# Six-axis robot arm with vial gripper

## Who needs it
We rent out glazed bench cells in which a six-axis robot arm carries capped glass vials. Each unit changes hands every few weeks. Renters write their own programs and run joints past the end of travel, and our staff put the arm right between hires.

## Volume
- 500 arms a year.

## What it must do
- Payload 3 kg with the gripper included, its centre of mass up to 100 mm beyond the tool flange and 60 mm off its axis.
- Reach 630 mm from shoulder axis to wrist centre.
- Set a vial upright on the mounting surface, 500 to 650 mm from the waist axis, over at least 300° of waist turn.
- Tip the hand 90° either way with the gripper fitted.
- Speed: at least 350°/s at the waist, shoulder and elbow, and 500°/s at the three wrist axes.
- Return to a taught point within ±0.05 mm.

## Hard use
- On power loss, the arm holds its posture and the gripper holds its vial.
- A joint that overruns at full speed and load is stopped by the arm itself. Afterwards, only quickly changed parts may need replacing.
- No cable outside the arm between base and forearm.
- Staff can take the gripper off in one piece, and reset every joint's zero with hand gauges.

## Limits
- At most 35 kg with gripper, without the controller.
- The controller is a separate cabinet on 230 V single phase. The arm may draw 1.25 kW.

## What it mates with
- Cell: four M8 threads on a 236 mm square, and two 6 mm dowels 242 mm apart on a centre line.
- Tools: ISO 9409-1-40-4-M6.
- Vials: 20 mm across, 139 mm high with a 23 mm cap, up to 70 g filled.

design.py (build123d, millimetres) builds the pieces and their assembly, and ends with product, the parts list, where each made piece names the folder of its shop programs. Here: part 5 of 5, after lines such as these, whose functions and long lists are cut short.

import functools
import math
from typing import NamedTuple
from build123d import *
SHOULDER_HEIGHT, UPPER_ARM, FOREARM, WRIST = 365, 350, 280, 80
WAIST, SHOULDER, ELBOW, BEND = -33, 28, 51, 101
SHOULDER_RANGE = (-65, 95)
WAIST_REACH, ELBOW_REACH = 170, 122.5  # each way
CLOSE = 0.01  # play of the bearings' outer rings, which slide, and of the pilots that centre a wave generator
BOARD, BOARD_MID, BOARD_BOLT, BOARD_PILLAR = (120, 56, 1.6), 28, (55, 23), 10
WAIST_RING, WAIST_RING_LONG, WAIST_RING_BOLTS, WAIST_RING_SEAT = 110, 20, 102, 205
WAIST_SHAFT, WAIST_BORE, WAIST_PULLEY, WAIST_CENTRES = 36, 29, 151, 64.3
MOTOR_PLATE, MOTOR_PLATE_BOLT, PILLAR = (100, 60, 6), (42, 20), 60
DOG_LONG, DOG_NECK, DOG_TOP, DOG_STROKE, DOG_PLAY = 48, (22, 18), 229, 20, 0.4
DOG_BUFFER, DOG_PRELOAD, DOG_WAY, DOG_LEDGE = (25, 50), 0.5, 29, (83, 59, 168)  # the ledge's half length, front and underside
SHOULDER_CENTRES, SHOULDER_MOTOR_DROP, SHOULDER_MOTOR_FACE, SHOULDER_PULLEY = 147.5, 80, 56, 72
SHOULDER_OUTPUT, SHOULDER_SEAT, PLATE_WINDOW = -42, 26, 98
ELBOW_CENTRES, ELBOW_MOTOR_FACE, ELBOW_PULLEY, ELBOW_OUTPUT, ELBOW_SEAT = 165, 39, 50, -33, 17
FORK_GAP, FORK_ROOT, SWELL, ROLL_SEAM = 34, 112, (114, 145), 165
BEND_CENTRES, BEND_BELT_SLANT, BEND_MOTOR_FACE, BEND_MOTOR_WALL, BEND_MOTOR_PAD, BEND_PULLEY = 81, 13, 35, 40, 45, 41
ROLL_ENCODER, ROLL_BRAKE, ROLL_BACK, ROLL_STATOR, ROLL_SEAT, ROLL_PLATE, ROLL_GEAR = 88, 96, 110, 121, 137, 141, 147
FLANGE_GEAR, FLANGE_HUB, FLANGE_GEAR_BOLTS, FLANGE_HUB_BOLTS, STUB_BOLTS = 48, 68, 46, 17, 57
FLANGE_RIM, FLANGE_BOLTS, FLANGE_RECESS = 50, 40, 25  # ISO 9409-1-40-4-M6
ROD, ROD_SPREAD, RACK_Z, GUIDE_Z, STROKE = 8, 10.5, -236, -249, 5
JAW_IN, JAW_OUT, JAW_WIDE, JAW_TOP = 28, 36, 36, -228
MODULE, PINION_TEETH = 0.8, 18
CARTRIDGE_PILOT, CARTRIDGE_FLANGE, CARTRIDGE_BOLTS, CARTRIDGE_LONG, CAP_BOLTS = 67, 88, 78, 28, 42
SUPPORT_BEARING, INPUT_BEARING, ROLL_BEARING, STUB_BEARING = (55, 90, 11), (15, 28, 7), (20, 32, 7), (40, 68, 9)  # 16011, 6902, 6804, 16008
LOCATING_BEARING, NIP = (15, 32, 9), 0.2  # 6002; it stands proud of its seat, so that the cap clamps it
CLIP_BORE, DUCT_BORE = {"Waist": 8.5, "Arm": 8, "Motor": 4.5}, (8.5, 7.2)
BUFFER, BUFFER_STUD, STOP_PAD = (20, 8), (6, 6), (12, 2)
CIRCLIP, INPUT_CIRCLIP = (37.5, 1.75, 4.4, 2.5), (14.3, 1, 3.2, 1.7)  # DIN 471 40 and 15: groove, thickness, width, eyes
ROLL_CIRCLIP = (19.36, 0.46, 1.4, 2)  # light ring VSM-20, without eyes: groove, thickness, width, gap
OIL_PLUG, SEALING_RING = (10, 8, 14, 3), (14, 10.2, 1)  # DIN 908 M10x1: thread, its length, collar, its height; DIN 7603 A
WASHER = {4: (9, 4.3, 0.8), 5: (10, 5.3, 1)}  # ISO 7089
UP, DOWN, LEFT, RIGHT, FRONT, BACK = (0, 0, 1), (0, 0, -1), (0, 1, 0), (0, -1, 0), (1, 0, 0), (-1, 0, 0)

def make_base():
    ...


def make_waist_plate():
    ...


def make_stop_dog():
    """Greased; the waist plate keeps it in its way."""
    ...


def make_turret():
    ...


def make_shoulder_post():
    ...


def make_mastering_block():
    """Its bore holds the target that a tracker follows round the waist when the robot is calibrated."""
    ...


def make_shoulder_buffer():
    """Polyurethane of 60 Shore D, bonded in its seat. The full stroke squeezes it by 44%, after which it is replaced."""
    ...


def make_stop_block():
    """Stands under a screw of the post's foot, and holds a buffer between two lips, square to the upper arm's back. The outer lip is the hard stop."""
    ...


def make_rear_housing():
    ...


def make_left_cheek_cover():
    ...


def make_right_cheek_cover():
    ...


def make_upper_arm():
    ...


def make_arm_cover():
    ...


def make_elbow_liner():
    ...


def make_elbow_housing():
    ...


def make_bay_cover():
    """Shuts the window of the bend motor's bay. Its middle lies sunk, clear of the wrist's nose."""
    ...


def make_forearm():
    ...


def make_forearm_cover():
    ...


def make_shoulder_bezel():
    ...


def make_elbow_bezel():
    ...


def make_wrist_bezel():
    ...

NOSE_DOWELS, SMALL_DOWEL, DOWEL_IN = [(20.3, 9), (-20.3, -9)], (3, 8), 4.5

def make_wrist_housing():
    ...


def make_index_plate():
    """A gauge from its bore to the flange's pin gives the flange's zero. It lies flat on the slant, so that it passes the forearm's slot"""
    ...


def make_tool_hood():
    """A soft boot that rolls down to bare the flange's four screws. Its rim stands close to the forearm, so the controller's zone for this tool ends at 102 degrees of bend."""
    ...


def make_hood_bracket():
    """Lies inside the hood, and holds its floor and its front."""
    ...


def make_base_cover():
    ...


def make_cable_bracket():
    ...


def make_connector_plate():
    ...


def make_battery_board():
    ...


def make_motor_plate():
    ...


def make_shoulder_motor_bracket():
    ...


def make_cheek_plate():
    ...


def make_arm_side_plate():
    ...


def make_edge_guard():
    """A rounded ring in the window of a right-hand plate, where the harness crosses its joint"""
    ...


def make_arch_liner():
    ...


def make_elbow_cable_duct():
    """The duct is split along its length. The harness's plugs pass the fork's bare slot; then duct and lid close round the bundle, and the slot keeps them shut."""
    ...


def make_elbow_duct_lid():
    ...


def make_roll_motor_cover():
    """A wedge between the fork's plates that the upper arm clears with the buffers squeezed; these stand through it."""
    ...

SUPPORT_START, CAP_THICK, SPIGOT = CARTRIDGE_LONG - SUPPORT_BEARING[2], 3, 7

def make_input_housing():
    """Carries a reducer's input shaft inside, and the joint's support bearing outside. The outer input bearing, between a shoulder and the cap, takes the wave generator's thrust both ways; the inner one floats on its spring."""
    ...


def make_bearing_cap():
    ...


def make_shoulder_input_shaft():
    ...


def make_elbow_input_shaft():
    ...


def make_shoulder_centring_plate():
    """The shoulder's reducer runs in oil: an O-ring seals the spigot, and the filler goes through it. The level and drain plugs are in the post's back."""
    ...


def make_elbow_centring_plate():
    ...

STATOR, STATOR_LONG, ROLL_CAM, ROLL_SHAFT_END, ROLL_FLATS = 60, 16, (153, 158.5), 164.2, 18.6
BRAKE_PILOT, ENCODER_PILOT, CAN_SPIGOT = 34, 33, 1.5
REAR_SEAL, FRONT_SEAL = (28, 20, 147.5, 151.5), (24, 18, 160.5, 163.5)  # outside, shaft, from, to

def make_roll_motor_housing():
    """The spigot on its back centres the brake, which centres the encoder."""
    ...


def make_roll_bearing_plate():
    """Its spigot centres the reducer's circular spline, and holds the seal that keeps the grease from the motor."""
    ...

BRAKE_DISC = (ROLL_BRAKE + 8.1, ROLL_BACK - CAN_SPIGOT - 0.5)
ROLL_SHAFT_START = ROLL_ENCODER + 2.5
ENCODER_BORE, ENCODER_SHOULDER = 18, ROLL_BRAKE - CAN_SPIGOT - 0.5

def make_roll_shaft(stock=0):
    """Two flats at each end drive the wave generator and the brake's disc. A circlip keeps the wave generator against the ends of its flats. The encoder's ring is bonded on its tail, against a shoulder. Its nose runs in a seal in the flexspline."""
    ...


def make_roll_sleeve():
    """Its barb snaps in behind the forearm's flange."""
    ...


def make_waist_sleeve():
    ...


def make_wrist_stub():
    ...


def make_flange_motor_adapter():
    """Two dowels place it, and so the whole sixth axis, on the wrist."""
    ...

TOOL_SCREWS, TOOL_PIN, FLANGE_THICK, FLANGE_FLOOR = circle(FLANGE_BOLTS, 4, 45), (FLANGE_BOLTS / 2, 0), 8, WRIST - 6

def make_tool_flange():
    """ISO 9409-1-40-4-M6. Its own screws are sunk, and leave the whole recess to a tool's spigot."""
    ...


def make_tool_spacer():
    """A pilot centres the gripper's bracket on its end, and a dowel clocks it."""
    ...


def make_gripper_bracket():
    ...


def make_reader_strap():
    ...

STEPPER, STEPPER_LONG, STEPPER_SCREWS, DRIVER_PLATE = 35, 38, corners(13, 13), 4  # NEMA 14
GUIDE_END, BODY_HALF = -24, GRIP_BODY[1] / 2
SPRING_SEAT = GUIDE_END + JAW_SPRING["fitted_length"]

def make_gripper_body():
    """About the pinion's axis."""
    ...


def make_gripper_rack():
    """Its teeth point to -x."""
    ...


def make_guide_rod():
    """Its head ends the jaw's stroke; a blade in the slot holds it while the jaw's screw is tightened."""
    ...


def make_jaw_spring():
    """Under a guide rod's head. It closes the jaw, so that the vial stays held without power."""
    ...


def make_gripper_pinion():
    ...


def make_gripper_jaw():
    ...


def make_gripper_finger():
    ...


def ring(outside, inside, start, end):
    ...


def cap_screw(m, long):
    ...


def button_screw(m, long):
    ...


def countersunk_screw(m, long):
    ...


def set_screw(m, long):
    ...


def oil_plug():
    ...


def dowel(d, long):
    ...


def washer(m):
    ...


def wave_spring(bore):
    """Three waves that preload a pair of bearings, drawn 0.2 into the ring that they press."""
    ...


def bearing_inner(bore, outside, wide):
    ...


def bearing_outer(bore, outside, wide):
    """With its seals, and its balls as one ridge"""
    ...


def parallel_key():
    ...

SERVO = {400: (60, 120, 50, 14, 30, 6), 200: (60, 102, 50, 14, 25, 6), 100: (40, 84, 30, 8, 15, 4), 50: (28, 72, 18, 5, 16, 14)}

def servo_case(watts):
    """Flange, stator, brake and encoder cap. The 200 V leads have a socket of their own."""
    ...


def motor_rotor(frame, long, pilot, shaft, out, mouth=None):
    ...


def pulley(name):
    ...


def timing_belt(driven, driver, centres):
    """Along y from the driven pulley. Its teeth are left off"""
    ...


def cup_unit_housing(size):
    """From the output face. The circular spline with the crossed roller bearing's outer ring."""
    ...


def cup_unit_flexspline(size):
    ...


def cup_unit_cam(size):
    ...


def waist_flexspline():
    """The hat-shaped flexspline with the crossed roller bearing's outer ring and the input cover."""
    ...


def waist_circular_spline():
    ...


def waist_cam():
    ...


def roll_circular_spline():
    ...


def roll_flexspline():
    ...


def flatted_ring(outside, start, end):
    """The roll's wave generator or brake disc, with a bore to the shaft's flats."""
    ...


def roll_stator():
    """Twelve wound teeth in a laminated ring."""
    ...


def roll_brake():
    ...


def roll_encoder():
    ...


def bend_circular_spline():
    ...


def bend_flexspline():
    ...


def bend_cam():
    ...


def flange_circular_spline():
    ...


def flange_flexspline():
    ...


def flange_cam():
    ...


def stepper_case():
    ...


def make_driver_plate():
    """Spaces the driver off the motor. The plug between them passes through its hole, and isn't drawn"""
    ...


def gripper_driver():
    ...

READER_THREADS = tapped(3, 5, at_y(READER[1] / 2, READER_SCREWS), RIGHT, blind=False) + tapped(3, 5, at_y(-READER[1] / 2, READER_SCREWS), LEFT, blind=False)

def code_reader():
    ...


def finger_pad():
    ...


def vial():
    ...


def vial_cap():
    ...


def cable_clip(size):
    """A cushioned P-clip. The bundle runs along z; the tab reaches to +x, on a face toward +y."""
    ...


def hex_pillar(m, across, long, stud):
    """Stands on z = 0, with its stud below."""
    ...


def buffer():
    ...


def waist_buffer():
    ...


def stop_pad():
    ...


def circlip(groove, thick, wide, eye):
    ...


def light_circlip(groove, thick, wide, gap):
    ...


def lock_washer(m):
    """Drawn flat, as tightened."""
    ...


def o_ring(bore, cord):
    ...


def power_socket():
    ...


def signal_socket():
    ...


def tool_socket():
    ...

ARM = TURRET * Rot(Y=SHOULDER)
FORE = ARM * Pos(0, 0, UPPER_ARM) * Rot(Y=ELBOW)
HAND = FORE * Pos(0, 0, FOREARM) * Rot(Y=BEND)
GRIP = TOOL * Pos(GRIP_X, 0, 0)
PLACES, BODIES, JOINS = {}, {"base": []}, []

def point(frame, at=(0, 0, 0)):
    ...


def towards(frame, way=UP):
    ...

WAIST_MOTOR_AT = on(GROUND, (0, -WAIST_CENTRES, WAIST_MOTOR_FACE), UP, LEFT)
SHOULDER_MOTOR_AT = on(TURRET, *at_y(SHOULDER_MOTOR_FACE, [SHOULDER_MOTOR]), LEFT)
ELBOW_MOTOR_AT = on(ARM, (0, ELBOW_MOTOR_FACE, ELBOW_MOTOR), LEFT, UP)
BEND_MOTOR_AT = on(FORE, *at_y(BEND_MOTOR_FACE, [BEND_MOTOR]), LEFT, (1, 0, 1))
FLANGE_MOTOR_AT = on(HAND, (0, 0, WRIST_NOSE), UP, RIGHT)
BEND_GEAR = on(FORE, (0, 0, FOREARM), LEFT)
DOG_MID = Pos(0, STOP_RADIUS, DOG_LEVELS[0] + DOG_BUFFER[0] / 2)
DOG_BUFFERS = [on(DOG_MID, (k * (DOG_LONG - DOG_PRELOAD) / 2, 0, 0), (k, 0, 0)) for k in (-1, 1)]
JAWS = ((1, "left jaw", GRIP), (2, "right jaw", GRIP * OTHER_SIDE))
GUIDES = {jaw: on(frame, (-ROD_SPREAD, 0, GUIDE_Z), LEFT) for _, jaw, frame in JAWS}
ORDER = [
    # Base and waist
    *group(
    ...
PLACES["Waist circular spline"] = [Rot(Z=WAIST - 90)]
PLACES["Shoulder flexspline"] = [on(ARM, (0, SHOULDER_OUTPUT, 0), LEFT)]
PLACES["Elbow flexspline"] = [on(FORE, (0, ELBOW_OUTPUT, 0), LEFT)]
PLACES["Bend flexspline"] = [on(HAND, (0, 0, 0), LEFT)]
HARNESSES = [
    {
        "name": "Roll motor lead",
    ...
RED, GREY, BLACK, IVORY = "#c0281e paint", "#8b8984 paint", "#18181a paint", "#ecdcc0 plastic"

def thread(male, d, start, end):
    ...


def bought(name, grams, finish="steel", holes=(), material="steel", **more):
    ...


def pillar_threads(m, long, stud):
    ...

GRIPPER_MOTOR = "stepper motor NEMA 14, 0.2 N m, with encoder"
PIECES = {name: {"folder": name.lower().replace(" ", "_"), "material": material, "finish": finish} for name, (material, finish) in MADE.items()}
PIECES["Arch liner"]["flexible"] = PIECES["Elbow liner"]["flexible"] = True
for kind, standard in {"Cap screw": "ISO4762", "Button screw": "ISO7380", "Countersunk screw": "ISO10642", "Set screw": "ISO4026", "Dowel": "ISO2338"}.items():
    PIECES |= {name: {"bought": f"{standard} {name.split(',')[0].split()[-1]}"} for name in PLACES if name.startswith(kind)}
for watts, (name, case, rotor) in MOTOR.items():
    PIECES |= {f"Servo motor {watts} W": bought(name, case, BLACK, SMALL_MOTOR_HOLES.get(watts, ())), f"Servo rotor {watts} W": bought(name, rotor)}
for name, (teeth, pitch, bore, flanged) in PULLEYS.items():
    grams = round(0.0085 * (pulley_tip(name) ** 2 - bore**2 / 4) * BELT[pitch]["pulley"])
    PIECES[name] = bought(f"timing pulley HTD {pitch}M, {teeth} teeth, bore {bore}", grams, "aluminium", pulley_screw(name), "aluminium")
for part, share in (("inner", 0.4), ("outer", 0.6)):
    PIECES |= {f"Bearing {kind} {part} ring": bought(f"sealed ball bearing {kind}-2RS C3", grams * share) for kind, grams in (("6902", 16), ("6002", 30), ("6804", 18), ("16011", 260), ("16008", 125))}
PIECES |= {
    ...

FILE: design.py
    "Spigot O ring": {"bought": "ORING 17x1.5"},
    **{f"Washer M{m}": {"bought": f"ISO7089 M{m}"} for m in WASHER},
    "Threaded insert": {"bought": "INSERT M3x4"},
    "Board standoff": {"bought": "STANDOFF M3x10"},
    **{f"Earth screw M{m}": {"bought": f"ISO7380 M{m}x6", "finish": "zinc steel"} for m in (3, 4)},
    **{f"Lock washer M{m}": bought(f"serrated lock washer DIN 6798 A M{m}", 0.2, "zinc steel") for m in (3, 4)},
    "Motor pillar": bought("hexagon pillar M5x60, male-female", 24, threads=pillar_threads(5, PILLAR, 7)),
    "Tie post": bought("hexagon pillar M4x65, male-female", 20, threads=pillar_threads(4, 65, 5)),
    "Buffer": bought("polyurethane buffer 20x8, 95 Shore A, on an M6 stud, with thread lock", 8, "black rubber", material="TPU", threads=[thread(True, BUFFER_STUD[0], (0, 0, 0), (0, 0, -BUFFER_STUD[1]))]),
    "Oil plug": bought("screw plug DIN 908 M10x1", 7, "blackened steel", threads=[thread(True, OIL_PLUG[0], (0, 0, 0), (0, 0, -OIL_PLUG[1]))]),
    "Sealing ring": bought("sealing ring DIN 7603 A 10x14x1, copper", 0.6, "copper", material="copper"),
    "Waist buffer": bought("polyurethane spring 25x50, 95 Shore A", 30, "black rubber", material="TPU"),
    "Stop pad": bought("self-adhesive polyurethane bumper 12x2", 0.3, "black rubber", material="TPU"),
    "Circlip": bought("circlip DIN 471 40x1.75", 6, "blackened steel", material="spring steel", flexible=True),
    "Input circlip": bought("circlip DIN 471 15x1", 0.7, "blackened steel", material="spring steel", flexible=True),
    "Roll circlip": bought("light retaining ring VSM-20, for a 20 shaft", 0.3, "blackened steel", material="spring steel", flexible=True),
    **{f"{size} cable clip": bought(f"cushioned steel P-clip {bore} mm", round(bore / 2), "zinc steel") for size, bore in CLIP_BORE.items()},
    "Power socket": bought("heavy-duty bulkhead connector, size 10 B, 42 poles 250 V 10 A, with earth", 160, "#9a9ca0 paint", material="aluminium"),
    "Signal socket": bought("M23 flange socket, 19 poles", 50, "nickel", material="brass"),
    "Tool socket": bought("M12 A-coded panel socket, 5 poles, solder cups, screwed in with thread lock", 10, "nickel", material="brass", threads=[thread(True, 12, (0, 0, 0), (0, 0, -6))]),
    "Gripper motor": bought(GRIPPER_MOTOR, 150, BLACK),
    "Gripper motor rotor": bought(GRIPPER_MOTOR, 35),
    "Gripper driver": bought("closed-loop stepper driver 24 V 1 A, RS-485, plugs onto a NEMA 14 motor", 40, BLACK, material="aluminium"),
    "Code reader": bought("2D code reader 24 V, RS-485, with lead", 90, BLACK, READER_THREADS, "aluminium"),
    "Finger pad": bought("self-adhesive polyurethane pad 1.5 mm", 1, "#c98a5a plastic", material="TPU"),
    "Vial": bought("amber glass vial 20 x 137", 24, "#b8862c plastic", material="glass", prop=True),
    "Vial cap": bought("vial cap 23 x 21", 3, "white plastic", material="PP", prop=True),
}


def placed(name, piece):
    return [place * piece for place in PLACES[name]]


def hinge(name, body, moves, frame, way, limits=None, pose=0):
    return {"name": name, "type": "hinge", "on": body, "moves": moves, "at": point(frame), "axis": towards(frame, way), **({"range": [v - pose for v in limits]} if limits else {})}


def reducer(joint, fast, ratio, output="flexspline"):
    return {"follows": fast, "drive": joint.lower(), "ratio": ratio, "between": [f"{joint} wave generator-1", f"{joint} {output}-1"], "unit": True}


def drive(joint, watts, copy, rated, peak, speed):
    by = [f"Servo motor {watts} W-{copy}", f"Servo rotor {watts} W-{copy}"] if watts else ["Roll stator-1", "Roll rotor-1"]
    return {"joint": joint, "by": by, "rated": rated, "peak": peak, "speed": speed, "brake": True}


if __name__ == "__main__":
    assembly = Compound(children=[
        *placed("Base", make_base()),  # Base
        *placed("Dowel 6x12", dowel(6, 12)),  # Dowel 6x12
        *placed("Base cover", make_base_cover()),  # Base cover
        *placed("Cable bracket", make_cable_bracket()),  # Cable bracket
        *placed("Button screw M3x5, thread lock", button_screw(3, 5)),  # Button screw M3x5, thread lock
        *placed("Waist cable clip", cable_clip("Waist")),  # Waist cable clip
        *placed("Button screw M4x8, thread lock", button_screw(4, 8)),  # Button screw M4x8, thread lock
        *placed("Waist plate", make_waist_plate()),  # Waist plate
        *placed("Waist flexspline", waist_flexspline()),  # Waist flexspline
        *placed("Waist wave generator", waist_cam()),  # Waist wave generator
        *placed("Waist circular spline", waist_circular_spline()),  # Waist circular spline
        *placed("Cap screw M4x30, thread lock", cap_screw(4, 30)),  # Cap screw M4x30, thread lock
        *placed("Waist input pulley", pulley("Waist input pulley")),  # Waist input pulley
        *placed("Set screw M4x5, thread lock", set_screw(4, 5)),  # Set screw M4x5, thread lock
        *placed("Motor pillar", hex_pillar(5, 8, PILLAR, 7)),  # Motor pillar
        *placed("Motor plate", make_motor_plate()),  # Motor plate
        *placed("Servo motor 400 W", servo_case(400)),  # Servo motor 400 W
        *placed("Servo rotor 400 W", motor_rotor(*SERVO[400])),  # Servo rotor 400 W
        *placed("Cap screw M5x12, thread lock", cap_screw(5, 12)),  # Cap screw M5x12, thread lock
        *placed("Waist motor pulley", pulley("Waist motor pulley")),  # Waist motor pulley
        *placed("Waist belt", timing_belt("Waist input pulley", "Waist motor pulley", WAIST_CENTRES)),  # Waist belt
        *placed("Cap screw M5x16, thread lock", cap_screw(5, 16)),  # Cap screw M5x16, thread lock
        *placed("Washer M5", washer(5)),  # Washer M5
        *placed("Stop dog", make_stop_dog()),  # Stop dog
        *placed("Waist buffer", waist_buffer()),  # Waist buffer
        *placed("Cap screw M8x16, thread lock", cap_screw(8, 16)),  # Cap screw M8x16, thread lock
        *placed("Turret", make_turret()),  # Turret
        *placed("Shoulder motor bracket", make_shoulder_motor_bracket()),  # Shoulder motor bracket
        *placed("Shoulder motor pulley", pulley("Shoulder motor pulley")),  # Shoulder motor pulley
        *placed("Cap screw M4x16, thread lock", cap_screw(4, 16)),  # Cap screw M4x16, thread lock
        *placed("Waist sleeve", make_waist_sleeve()),  # Waist sleeve
        *placed("Button screw M3x8, nylon lock patch", button_screw(3, 8)),  # Button screw M3x8, nylon lock patch
        *placed("Shoulder post", make_shoulder_post()),  # Shoulder post
        *placed("Shoulder circular spline", cup_unit_housing(25)),  # Shoulder circular spline
        *placed("Shoulder flexspline", cup_unit_flexspline(25)),  # Shoulder flexspline
        *placed("Cap screw M5x20, thread lock", cap_screw(5, 20)),  # Cap screw M5x20, thread lock
        *placed("Mastering block", make_mastering_block()),  # Mastering block
        *placed("Cap screw M4x20, thread lock", cap_screw(4, 20)),  # Cap screw M4x20, thread lock
        *placed("Button screw M8x25, thread lock", button_screw(8, 25)),  # Button screw M8x25, thread lock
        *placed("Stop block", make_stop_block()),  # Stop block
        *placed("Cap screw M8x35, thread lock", cap_screw(8, 35)),  # Cap screw M8x35, thread lock
        *placed("Buffer", buffer()),  # Buffer
        *placed("Shoulder buffer", make_shoulder_buffer()),  # Shoulder buffer
        *placed("Sealing ring", ring(*SEALING_RING[:2], 0, SEALING_RING[2])),  # Sealing ring
        *placed("Oil plug", oil_plug()),  # Oil plug
        *placed("Upper arm", make_upper_arm()),  # Upper arm
        *placed("Arch liner", make_arch_liner()),  # Arch liner
        *placed("Elbow liner", make_elbow_liner()),  # Elbow liner
        *placed("Elbow circular spline", cup_unit_housing(20)),  # Elbow circular spline
        *placed("Elbow flexspline", cup_unit_flexspline(20)),  # Elbow flexspline
        *placed("Shoulder centring plate", make_shoulder_centring_plate()),  # Shoulder centring plate
        *placed("Spigot O ring", o_ring(17, 1.5)),  # Spigot O ring
        *placed("Button screw M6x8, thread lock", button_screw(6, 8)),  # Button screw M6x8, thread lock
        *placed("Cap screw M8x20, thread lock", cap_screw(8, 20)),  # Cap screw M8x20, thread lock
        *placed("Input housing", make_input_housing()),  # Input housing
        *placed("Input wave spring", wave_spring(INPUT_BEARING[1])),  # Input wave spring
        *placed("Bearing 6902 inner ring", bearing_inner(*INPUT_BEARING)),  # Bearing 6902 inner ring
        *placed("Bearing 6902 outer ring", bearing_outer(*INPUT_BEARING)),  # Bearing 6902 outer ring
        *placed("Bearing 6002 inner ring", bearing_inner(*LOCATING_BEARING)),  # Bearing 6002 inner ring
        *placed("Bearing 6002 outer ring", bearing_outer(*LOCATING_BEARING)),  # Bearing 6002 outer ring
        *placed("Input circlip", circlip(*INPUT_CIRCLIP)),  # Input circlip
        *placed("Shoulder input shaft", make_shoulder_input_shaft()),  # Shoulder input shaft
        *placed("Lip seal", ring(26, INPUT_BEARING[0], 0, SPIGOT)),  # Lip seal
        *placed("O ring", o_ring(64.5, 1.5)),  # O ring
        *placed("Parallel key", parallel_key()),  # Parallel key
        *placed("Shoulder wave generator", cup_unit_cam(25)),  # Shoulder wave generator
        *placed("Bearing 16011 inner ring", bearing_inner(*SUPPORT_BEARING)),  # Bearing 16011 inner ring
        *placed("Bearing 16011 outer ring", bearing_outer(*SUPPORT_BEARING)),  # Bearing 16011 outer ring
        *placed("Bearing cap", make_bearing_cap()),  # Bearing cap
        *placed("Countersunk screw M3x8, thread lock", countersunk_screw(3, 8)),  # Countersunk screw M3x8, thread lock
        *placed("Cheek plate", make_cheek_plate()),  # Cheek plate
        *placed("Edge guard", make_edge_guard()),  # Edge guard
        *placed("Button screw M4x10, thread lock", button_screw(4, 10)),  # Button screw M4x10, thread lock
        *placed("Shoulder input pulley", pulley("Shoulder input pulley")),  # Shoulder input pulley
        *placed("Shoulder belt", timing_belt("Shoulder input pulley", "Shoulder motor pulley", SHOULDER_CENTRES)),  # Shoulder belt
        *placed("Arm cable clip", cable_clip("Arm")),  # Arm cable clip
        *placed("Motor cable clip", cable_clip("Motor")),  # Motor cable clip
        *placed("Elbow housing", make_elbow_housing()),  # Elbow housing
        *placed("Roll motor housing", make_roll_motor_housing()),  # Roll motor housing
        *placed("Roll stator", roll_stator()),  # Roll stator
        *placed("Roll wave spring", wave_spring(ROLL_BEARING[1])),  # Roll wave spring
        *placed("Bearing 6804 inner ring", bearing_inner(*ROLL_BEARING)),  # Bearing 6804 inner ring
        *placed("Bearing 6804 outer ring", bearing_outer(*ROLL_BEARING)),  # Bearing 6804 outer ring
        *placed("Roll shaft", make_roll_shaft()),  # Roll shaft
        *placed("Roll rotor", ring(36, 23.54, ROLL_STATOR, ROLL_STATOR + STATOR_LONG)),  # Roll rotor
        *placed("Roll bearing plate", make_roll_bearing_plate()),  # Roll bearing plate
        *placed("Roll rear seal", ring(*REAR_SEAL)),  # Roll rear seal

        *placed("Roll wave generator", flatted_ring(42, *ROLL_CAM)),  # Roll wave generator
        *placed("Roll circlip", light_circlip(*ROLL_CIRCLIP)),  # Roll circlip
        *placed("Set screw M3x4, thread lock", set_screw(3, 4)),  # Set screw M3x4, thread lock
        *placed("Roll brake", roll_brake()),  # Roll brake
        *placed("Roll brake disc", flatted_ring(BRAKE_PILOT - 1, *BRAKE_DISC)),  # Roll brake disc
        *placed("Roll encoder", roll_encoder()),  # Roll encoder
        *placed("Roll encoder ring", ring(ENCODER_PILOT - 1, ENCODER_BORE, ROLL_SHAFT_START, ENCODER_SHOULDER)),  # Roll encoder ring
        *placed("Cap screw M3x30, thread lock", cap_screw(3, 30)),  # Cap screw M3x30, thread lock
        *placed("Lock washer M3", lock_washer(3)),  # Lock washer M3
        *placed("Earth screw M3", button_screw(3, 6)),  # Earth screw M3
        *placed("Roll circular spline", roll_circular_spline()),  # Roll circular spline
        *placed("Roll flexspline", roll_flexspline()),  # Roll flexspline
        *placed("Roll front seal", ring(*FRONT_SEAL)),  # Roll front seal
        *placed("Roll motor cover", make_roll_motor_cover()),  # Roll motor cover
        *placed("Threaded insert", ring(4, 3, -4, 0)),  # Threaded insert
        *placed("Countersunk screw M3x16, thread lock", countersunk_screw(3, 16)),  # Countersunk screw M3x16, thread lock
        *placed("Elbow cable duct", make_elbow_cable_duct()),  # Elbow cable duct
        *placed("Elbow duct lid", make_elbow_duct_lid()),  # Elbow duct lid
        *placed("Elbow centring plate", make_elbow_centring_plate()),  # Elbow centring plate
        *placed("Cap screw M6x16, thread lock", cap_screw(6, 16)),  # Cap screw M6x16, thread lock
        *placed("Elbow input shaft", make_elbow_input_shaft()),  # Elbow input shaft
        *placed("Elbow wave generator", cup_unit_cam(20)),  # Elbow wave generator
        *placed("Servo motor 200 W", servo_case(200)),  # Servo motor 200 W
        *placed("Servo rotor 200 W", motor_rotor(*SERVO[200])),  # Servo rotor 200 W
        *placed("Elbow motor pulley", pulley("Elbow motor pulley")),  # Elbow motor pulley
        *placed("Arm side plate", make_arm_side_plate()),  # Arm side plate
        *placed("Elbow input pulley", pulley("Elbow input pulley")),  # Elbow input pulley
        *placed("Elbow belt", timing_belt("Elbow input pulley", "Elbow motor pulley", ELBOW_CENTRES)),  # Elbow belt
        *placed("Forearm", make_forearm()),  # Forearm
        *placed("Button screw M4x12, thread lock", button_screw(4, 12)),  # Button screw M4x12, thread lock
        *placed("Roll sleeve", make_roll_sleeve()),  # Roll sleeve
        *placed("Stop pad", stop_pad()),  # Stop pad
        *placed("Bay cover", make_bay_cover()),  # Bay cover
        *placed("Bend circular spline", bend_circular_spline()),  # Bend circular spline
        *placed("Bend wave generator", bend_cam()),  # Bend wave generator
        *placed("Bend flexspline", bend_flexspline()),  # Bend flexspline
        *placed("Cap screw M3x12, thread lock", cap_screw(3, 12)),  # Cap screw M3x12, thread lock
        *placed("Wrist housing", make_wrist_housing()),  # Wrist housing
        *placed("Dowel 3x8", dowel(*SMALL_DOWEL)),  # Dowel 3x8
        *placed("Index plate", make_index_plate()),  # Index plate
        *placed("Cap screw M2x5, thread lock", cap_screw(2, 5)),  # Cap screw M2x5, thread lock
        *placed("Cap screw M3x10, nylon lock patch", cap_screw(3, 10)),  # Cap screw M3x10, nylon lock patch
        *placed("Flange motor adapter", make_flange_motor_adapter()),  # Flange motor adapter
        *placed("Servo motor 50 W", servo_case(50)),  # Servo motor 50 W
        *placed("Servo rotor 50 W", motor_rotor(*SERVO[50])),  # Servo rotor 50 W
        *placed("Countersunk screw M3x10, thread lock", countersunk_screw(3, 10)),  # Countersunk screw M3x10, thread lock
        *placed("Flange wave generator", flange_cam()),  # Flange wave generator
        *placed("Flange circular spline", flange_circular_spline()),  # Flange circular spline
        *placed("Flange flexspline", flange_flexspline()),  # Flange flexspline
        *placed("Cap screw M3x20, thread lock", cap_screw(3, 20)),  # Cap screw M3x20, thread lock
        *placed("Tool flange", make_tool_flange()),  # Tool flange
        *placed("Cap screw M3x8, thread lock", cap_screw(3, 8)),  # Cap screw M3x8, thread lock
        *placed("Wrist stub", make_wrist_stub()),  # Wrist stub
        *placed("Bearing 16008 inner ring", bearing_inner(*STUB_BEARING)),  # Bearing 16008 inner ring
        *placed("Bearing 16008 outer ring", bearing_outer(*STUB_BEARING)),  # Bearing 16008 outer ring
        *placed("Circlip", circlip(*CIRCLIP)),  # Circlip
        *placed("Tie post", hex_pillar(4, 7, 65, 5)),  # Tie post
        *placed("Tool socket", tool_socket()),  # Tool socket
        *placed("Servo motor 100 W", servo_case(100)),  # Servo motor 100 W
        *placed("Servo rotor 100 W", motor_rotor(*SERVO[100])),  # Servo rotor 100 W
        *placed("Washer M4", washer(4)),  # Washer M4
        *placed("Bend motor pulley", pulley("Bend motor pulley")),  # Bend motor pulley
        *placed("Bend input pulley", pulley("Bend input pulley")),  # Bend input pulley
        *placed("Bend belt", timing_belt("Bend input pulley", "Bend motor pulley", BEND_CENTRES)),  # Bend belt
        *placed("Connector plate", make_connector_plate()),  # Connector plate
        *placed("Board standoff", ring(4.2, 3, 0, BOARD_PILLAR)),  # Board standoff
        *placed("Power socket", power_socket()),  # Power socket
        *placed("Signal socket", signal_socket()),  # Signal socket
        *placed("Button screw M3x6, thread lock", button_screw(3, 6)),  # Button screw M3x6, thread lock
        *placed("Lock washer M4", lock_washer(4)),  # Lock washer M4
        *placed("Earth screw M4", button_screw(4, 6)),  # Earth screw M4
        *placed("Battery board", make_battery_board()),  # Battery board
        *placed("Rear housing", make_rear_housing()),  # Rear housing
        *placed("Left cheek cover", make_left_cheek_cover()),  # Left cheek cover
        *placed("Button screw M3x12, nylon lock patch", button_screw(3, 12)),  # Button screw M3x12, nylon lock patch
        *placed("Arm cover", make_arm_cover()),  # Arm cover
        *placed("Right cheek cover", make_right_cheek_cover()),  # Right cheek cover
        *placed("Forearm cover", make_forearm_cover()),  # Forearm cover
        *placed("Shoulder bezel", make_shoulder_bezel()),  # Shoulder bezel
        *placed("Elbow bezel", make_elbow_bezel()),  # Elbow bezel
        *placed("Wrist bezel", make_wrist_bezel()),  # Wrist bezel
        *placed("Tool spacer", make_tool_spacer()),  # Tool spacer
        *placed("Tool hood", make_tool_hood()),  # Tool hood
        *placed("Hood bracket", make_hood_bracket()),  # Hood bracket
        *placed("Gripper bracket", make_gripper_bracket()),  # Gripper bracket
        *placed("Cap screw M4x12, thread lock", cap_screw(4, 12)),  # Cap screw M4x12, thread lock
        *placed("Gripper body", make_gripper_body()),  # Gripper body
        *placed("Jaw spring", make_jaw_spring()),  # Jaw spring
        *placed("Guide rod", make_guide_rod()),  # Guide rod
        *placed("Gripper rack", make_gripper_rack()),  # Gripper rack
        *placed("Gripper motor", stepper_case()),  # Gripper motor
        *placed("Gripper motor rotor", motor_rotor(STEPPER, STEPPER_LONG, 22, 5, 16)),  # Gripper motor rotor
        *placed("Gripper pinion", make_gripper_pinion()),  # Gripper pinion
        *placed("Driver plate", make_driver_plate()),  # Driver plate
        *placed("Gripper driver", gripper_driver()),  # Gripper driver
        *placed("Cap screw M3x50, thread lock", cap_screw(3, 50)),  # Cap screw M3x50, thread lock
        *placed("Gripper jaw", make_gripper_jaw()),  # Gripper jaw
        *placed("Cap screw M4x10, thread lock", cap_screw(4, 10)),  # Cap screw M4x10, thread lock
        *placed("Gripper finger", make_gripper_finger()),  # Gripper finger
        *placed("Finger pad", finger_pad()),  # Finger pad
        *placed("Reader strap", make_reader_strap()),  # Reader strap
        *placed("Code reader", code_reader()),  # Code reader
        *placed("Vial", vial()),  # Vial
        *placed("Vial cap", vial_cap()),  # Vial cap
    ])

    product = {
        "name": "Six-axis industrial robot arm with vial gripper",
        "yearly": 500,
        "pieces": PIECES,
        "bodies": BODIES,
        "joins": JOINS,
        "joints": [  # the controller's ranges; buffers stand just past those of waist, shoulder, elbow and bend
            hinge("waist", "base", "turret", Pos(0, 0, WAIST_RING_SEAT), UP, (-WAIST_REACH, WAIST_REACH), WAIST),
            hinge("shoulder", "turret", "upper arm", ARM, LEFT, SHOULDER_RANGE, SHOULDER),
            hinge("elbow", "upper arm", "elbow housing", FORE, LEFT, (-ELBOW_REACH, ELBOW_REACH), ELBOW),
            hinge("roll", "elbow housing", "forearm", FORE * Pos(0, 0, ROLL_SEAM), UP, (-200, 200)),
            hinge("bend", "forearm", "wrist", HAND, LEFT, (-125, 125), BEND),  # the robot's own; each tool has its zone within it
            hinge("flange", "wrist", "tool", HAND * Pos(0, 0, FLANGE_HUB), UP, (-180, 180)),  # with the tool's cable loop fitted
            {"name": "grip", "type": "slide", "on": "tool", "moves": "left jaw", "at": point(GRIP, (ROD_SPREAD, 0, RACK_Z)), "axis": towards(GRIP, LEFT), "range": [BODY_HALF - JAW_IN, STROKE]},
            {"name": "right grip", "type": "slide", "on": "tool", "moves": "right jaw", "at": point(GRIP, (-ROD_SPREAD, 0, RACK_Z)), "axis": towards(GRIP, RIGHT), "range": [BODY_HALF - JAW_IN, STROKE]},
            {"name": "stop dog", "type": "slide", "on": "base", "moves": "stop dog", "at": point(DOG_MID), "axis": FRONT, "range": [-DOG_STROKE, DOG_STROKE]},
            hinge("pinion", "tool", "pinion", GRIP * Pos(0, 0, RACK_Z), UP),
            hinge("waist input", "base", "waist input", Pos(0, 0, WAIST_PULLEY), UP),
            hinge("waist rotor", "base", "waist rotor", WAIST_MOTOR_AT, UP),
            hinge("shoulder input", "turret", "shoulder input", ARM, LEFT),
            hinge("shoulder rotor", "turret", "shoulder rotor", SHOULDER_MOTOR_AT, UP),
            hinge("elbow input", "upper arm", "elbow input", FORE, LEFT),
            hinge("elbow rotor", "upper arm", "elbow rotor", ELBOW_MOTOR_AT, UP),
            hinge("roll rotor", "elbow housing", "roll rotor", FORE * Pos(0, 0, ROLL_STATOR), UP),
            hinge("bend input", "forearm", "bend input", BEND_GEAR, UP),
            hinge("bend rotor", "forearm", "bend rotor", BEND_MOTOR_AT, UP),
            hinge("flange rotor", "wrist", "flange rotor", FLANGE_MOTOR_AT, UP),
        ],
        "stops": [
            {"joint": joint, "at": at, "between": [f"{piece}-{k}", "Gripper body-1"]}
            for k, joint in ((1, "grip"), (2, "right grip"))
            for piece, at in (("Gripper jaw", BODY_HALF - JAW_IN), ("Guide rod", STROKE))
        ] + [{"joint": "stop dog", "at": k * DOG_STROKE, "between": ["Stop dog-1", "Waist plate-1"]} for k in (-1, 1)],
        "springs": [
            *[{"copy": f"Jaw spring-{k}", "from": ["tool", point(GUIDES[jaw], (0, 0, SPRING_SEAT))], "to": [jaw, point(GUIDES[jaw], (0, 0, GUIDE_END))]} for k, jaw, _ in JAWS],
            *[{"copy": f"Waist buffer-{k}", "from": ["base", point(place, (0, 0, DOG_BUFFER[1]))], "to": ["stop dog", point(place)]} for k, place in enumerate(DOG_BUFFERS, 1)],  # the dog squeezes one and leaves the other
        ],
        "couples": [
            reducer("Waist", "waist input", 51, "circular spline"),
            reducer("Shoulder", "shoulder input", -80),
            reducer("Elbow", "elbow input", -50),
            reducer("Roll", "roll rotor", -50),
            reducer("Bend", "bend input", -80),
            reducer("Flange", "flange rotor", -50),
            {"follows": "waist rotor", "drive": "waist input", "between": ["Waist motor pulley-1", "Waist input pulley-1"], "belt": "Waist belt-1"},
            {"follows": "shoulder rotor", "drive": "shoulder input", "between": ["Shoulder motor pulley-1", "Shoulder input pulley-1"], "belt": "Shoulder belt-1"},
            {"follows": "elbow rotor", "drive": "elbow input", "between": ["Elbow motor pulley-1", "Elbow input pulley-1"], "belt": "Elbow belt-1"},
            {"follows": "bend rotor", "drive": "bend input", "between": ["Bend motor pulley-1", "Bend input pulley-1"], "belt": "Bend belt-1"},
            {"follows": "pinion", "drive": "grip", "ratio": 360 / (math.pi * MODULE * PINION_TEETH), "between": ["Gripper pinion-1", "Gripper rack-1"]},
            {"follows": "right grip", "drive": "pinion", "ratio": math.pi * MODULE * PINION_TEETH / 360, "between": ["Gripper rack-2", "Gripper pinion-1"]},
        ],
        "drives": [  # rated: within the motor's torque through the gearing at 75%, and within the reducer's mean load
            drive("waist", 400, 1, 70, 130, 430),
            drive("shoulder", 400, 2, 75, 160, 450),
            drive("elbow", 200, 1, 32, 65, 500),
            drive("roll", None, 1, 11, 23, 600),
            drive("bend", 100, 1, 7.4, 12, 600),
            drive("flange", 50, 1, 4.4, 8.3, 900),
            {"joint": "grip", "by": ["Gripper motor-1", "Gripper motor rotor-1"], "rated": 22, "peak": 25, "speed": 50},
        ],
        "tools": [{"on": "Tool flange-1", "at": point(HAND, (0, 0, WRIST)), "payload_kg": 3}],  # the gripper counts toward it
        "harnesses": HARNESSES,
        "order": ORDER,
        "show": [
            {"move": {"waist": 110}, "seconds": 1},
            {"move": {"shoulder": 6, "elbow": 22, "bend": -28, "flange": 30}, "seconds": 0.8},
            {"move": {"grip": STROKE}, "seconds": 0.3},
            {"move": {"grip": 0}, "seconds": 0.3},
            {"move": {"shoulder": -25, "elbow": 35, "bend": -10, "flange": 0}, "seconds": 0.8},
            {"move": {"waist": -65, "roll": 40, "bend": -40}, "seconds": 1.2},
            {"move": {"roll": -40, "flange": -60}, "seconds": 0.8},
            {"move": {"waist": 0, "shoulder": 0, "elbow": 0, "roll": 0, "bend": 0, "flange": 0}, "seconds": 1},
        ],
        "tolerances": {
            "Input housing": {"features": [{"at": [(CARTRIDGE_PILOT - CLOSE) / 2, 0, -1.5], "size": "js6"}]},
            "Shoulder post": {"features": [{"at": [0, SHOULDER_SEAT - 4, 0], "d": CARTRIDGE_PILOT, "size": "H6"}]},
            "Upper arm": {"features": [{"at": [0, ELBOW_SEAT - 4, UPPER_ARM], "d": CARTRIDGE_PILOT, "size": "H6"}]},
            "Tool flange": {"features": [{"at": [FLANGE_RIM / 2, 0, WRIST - 4], "size": "h8"}, {"at": [0, 0, WRIST - 3], "d": FLANGE_RECESS, "size": "H7"}, {"at": [*TOOL_PIN, WRIST - 4], "size": "H7"}]},
        },
        "stands": False,
        "mounted": ["Base-1"],
        "spec": {"grams": 31200, "volts": 230, "watts": 1250, "mates": [["Tool flange-1", "PCD 40"]]},  # 30 kg arm; the tool's 1.2 kg is an estimate; the volts are the controller's supply
    }
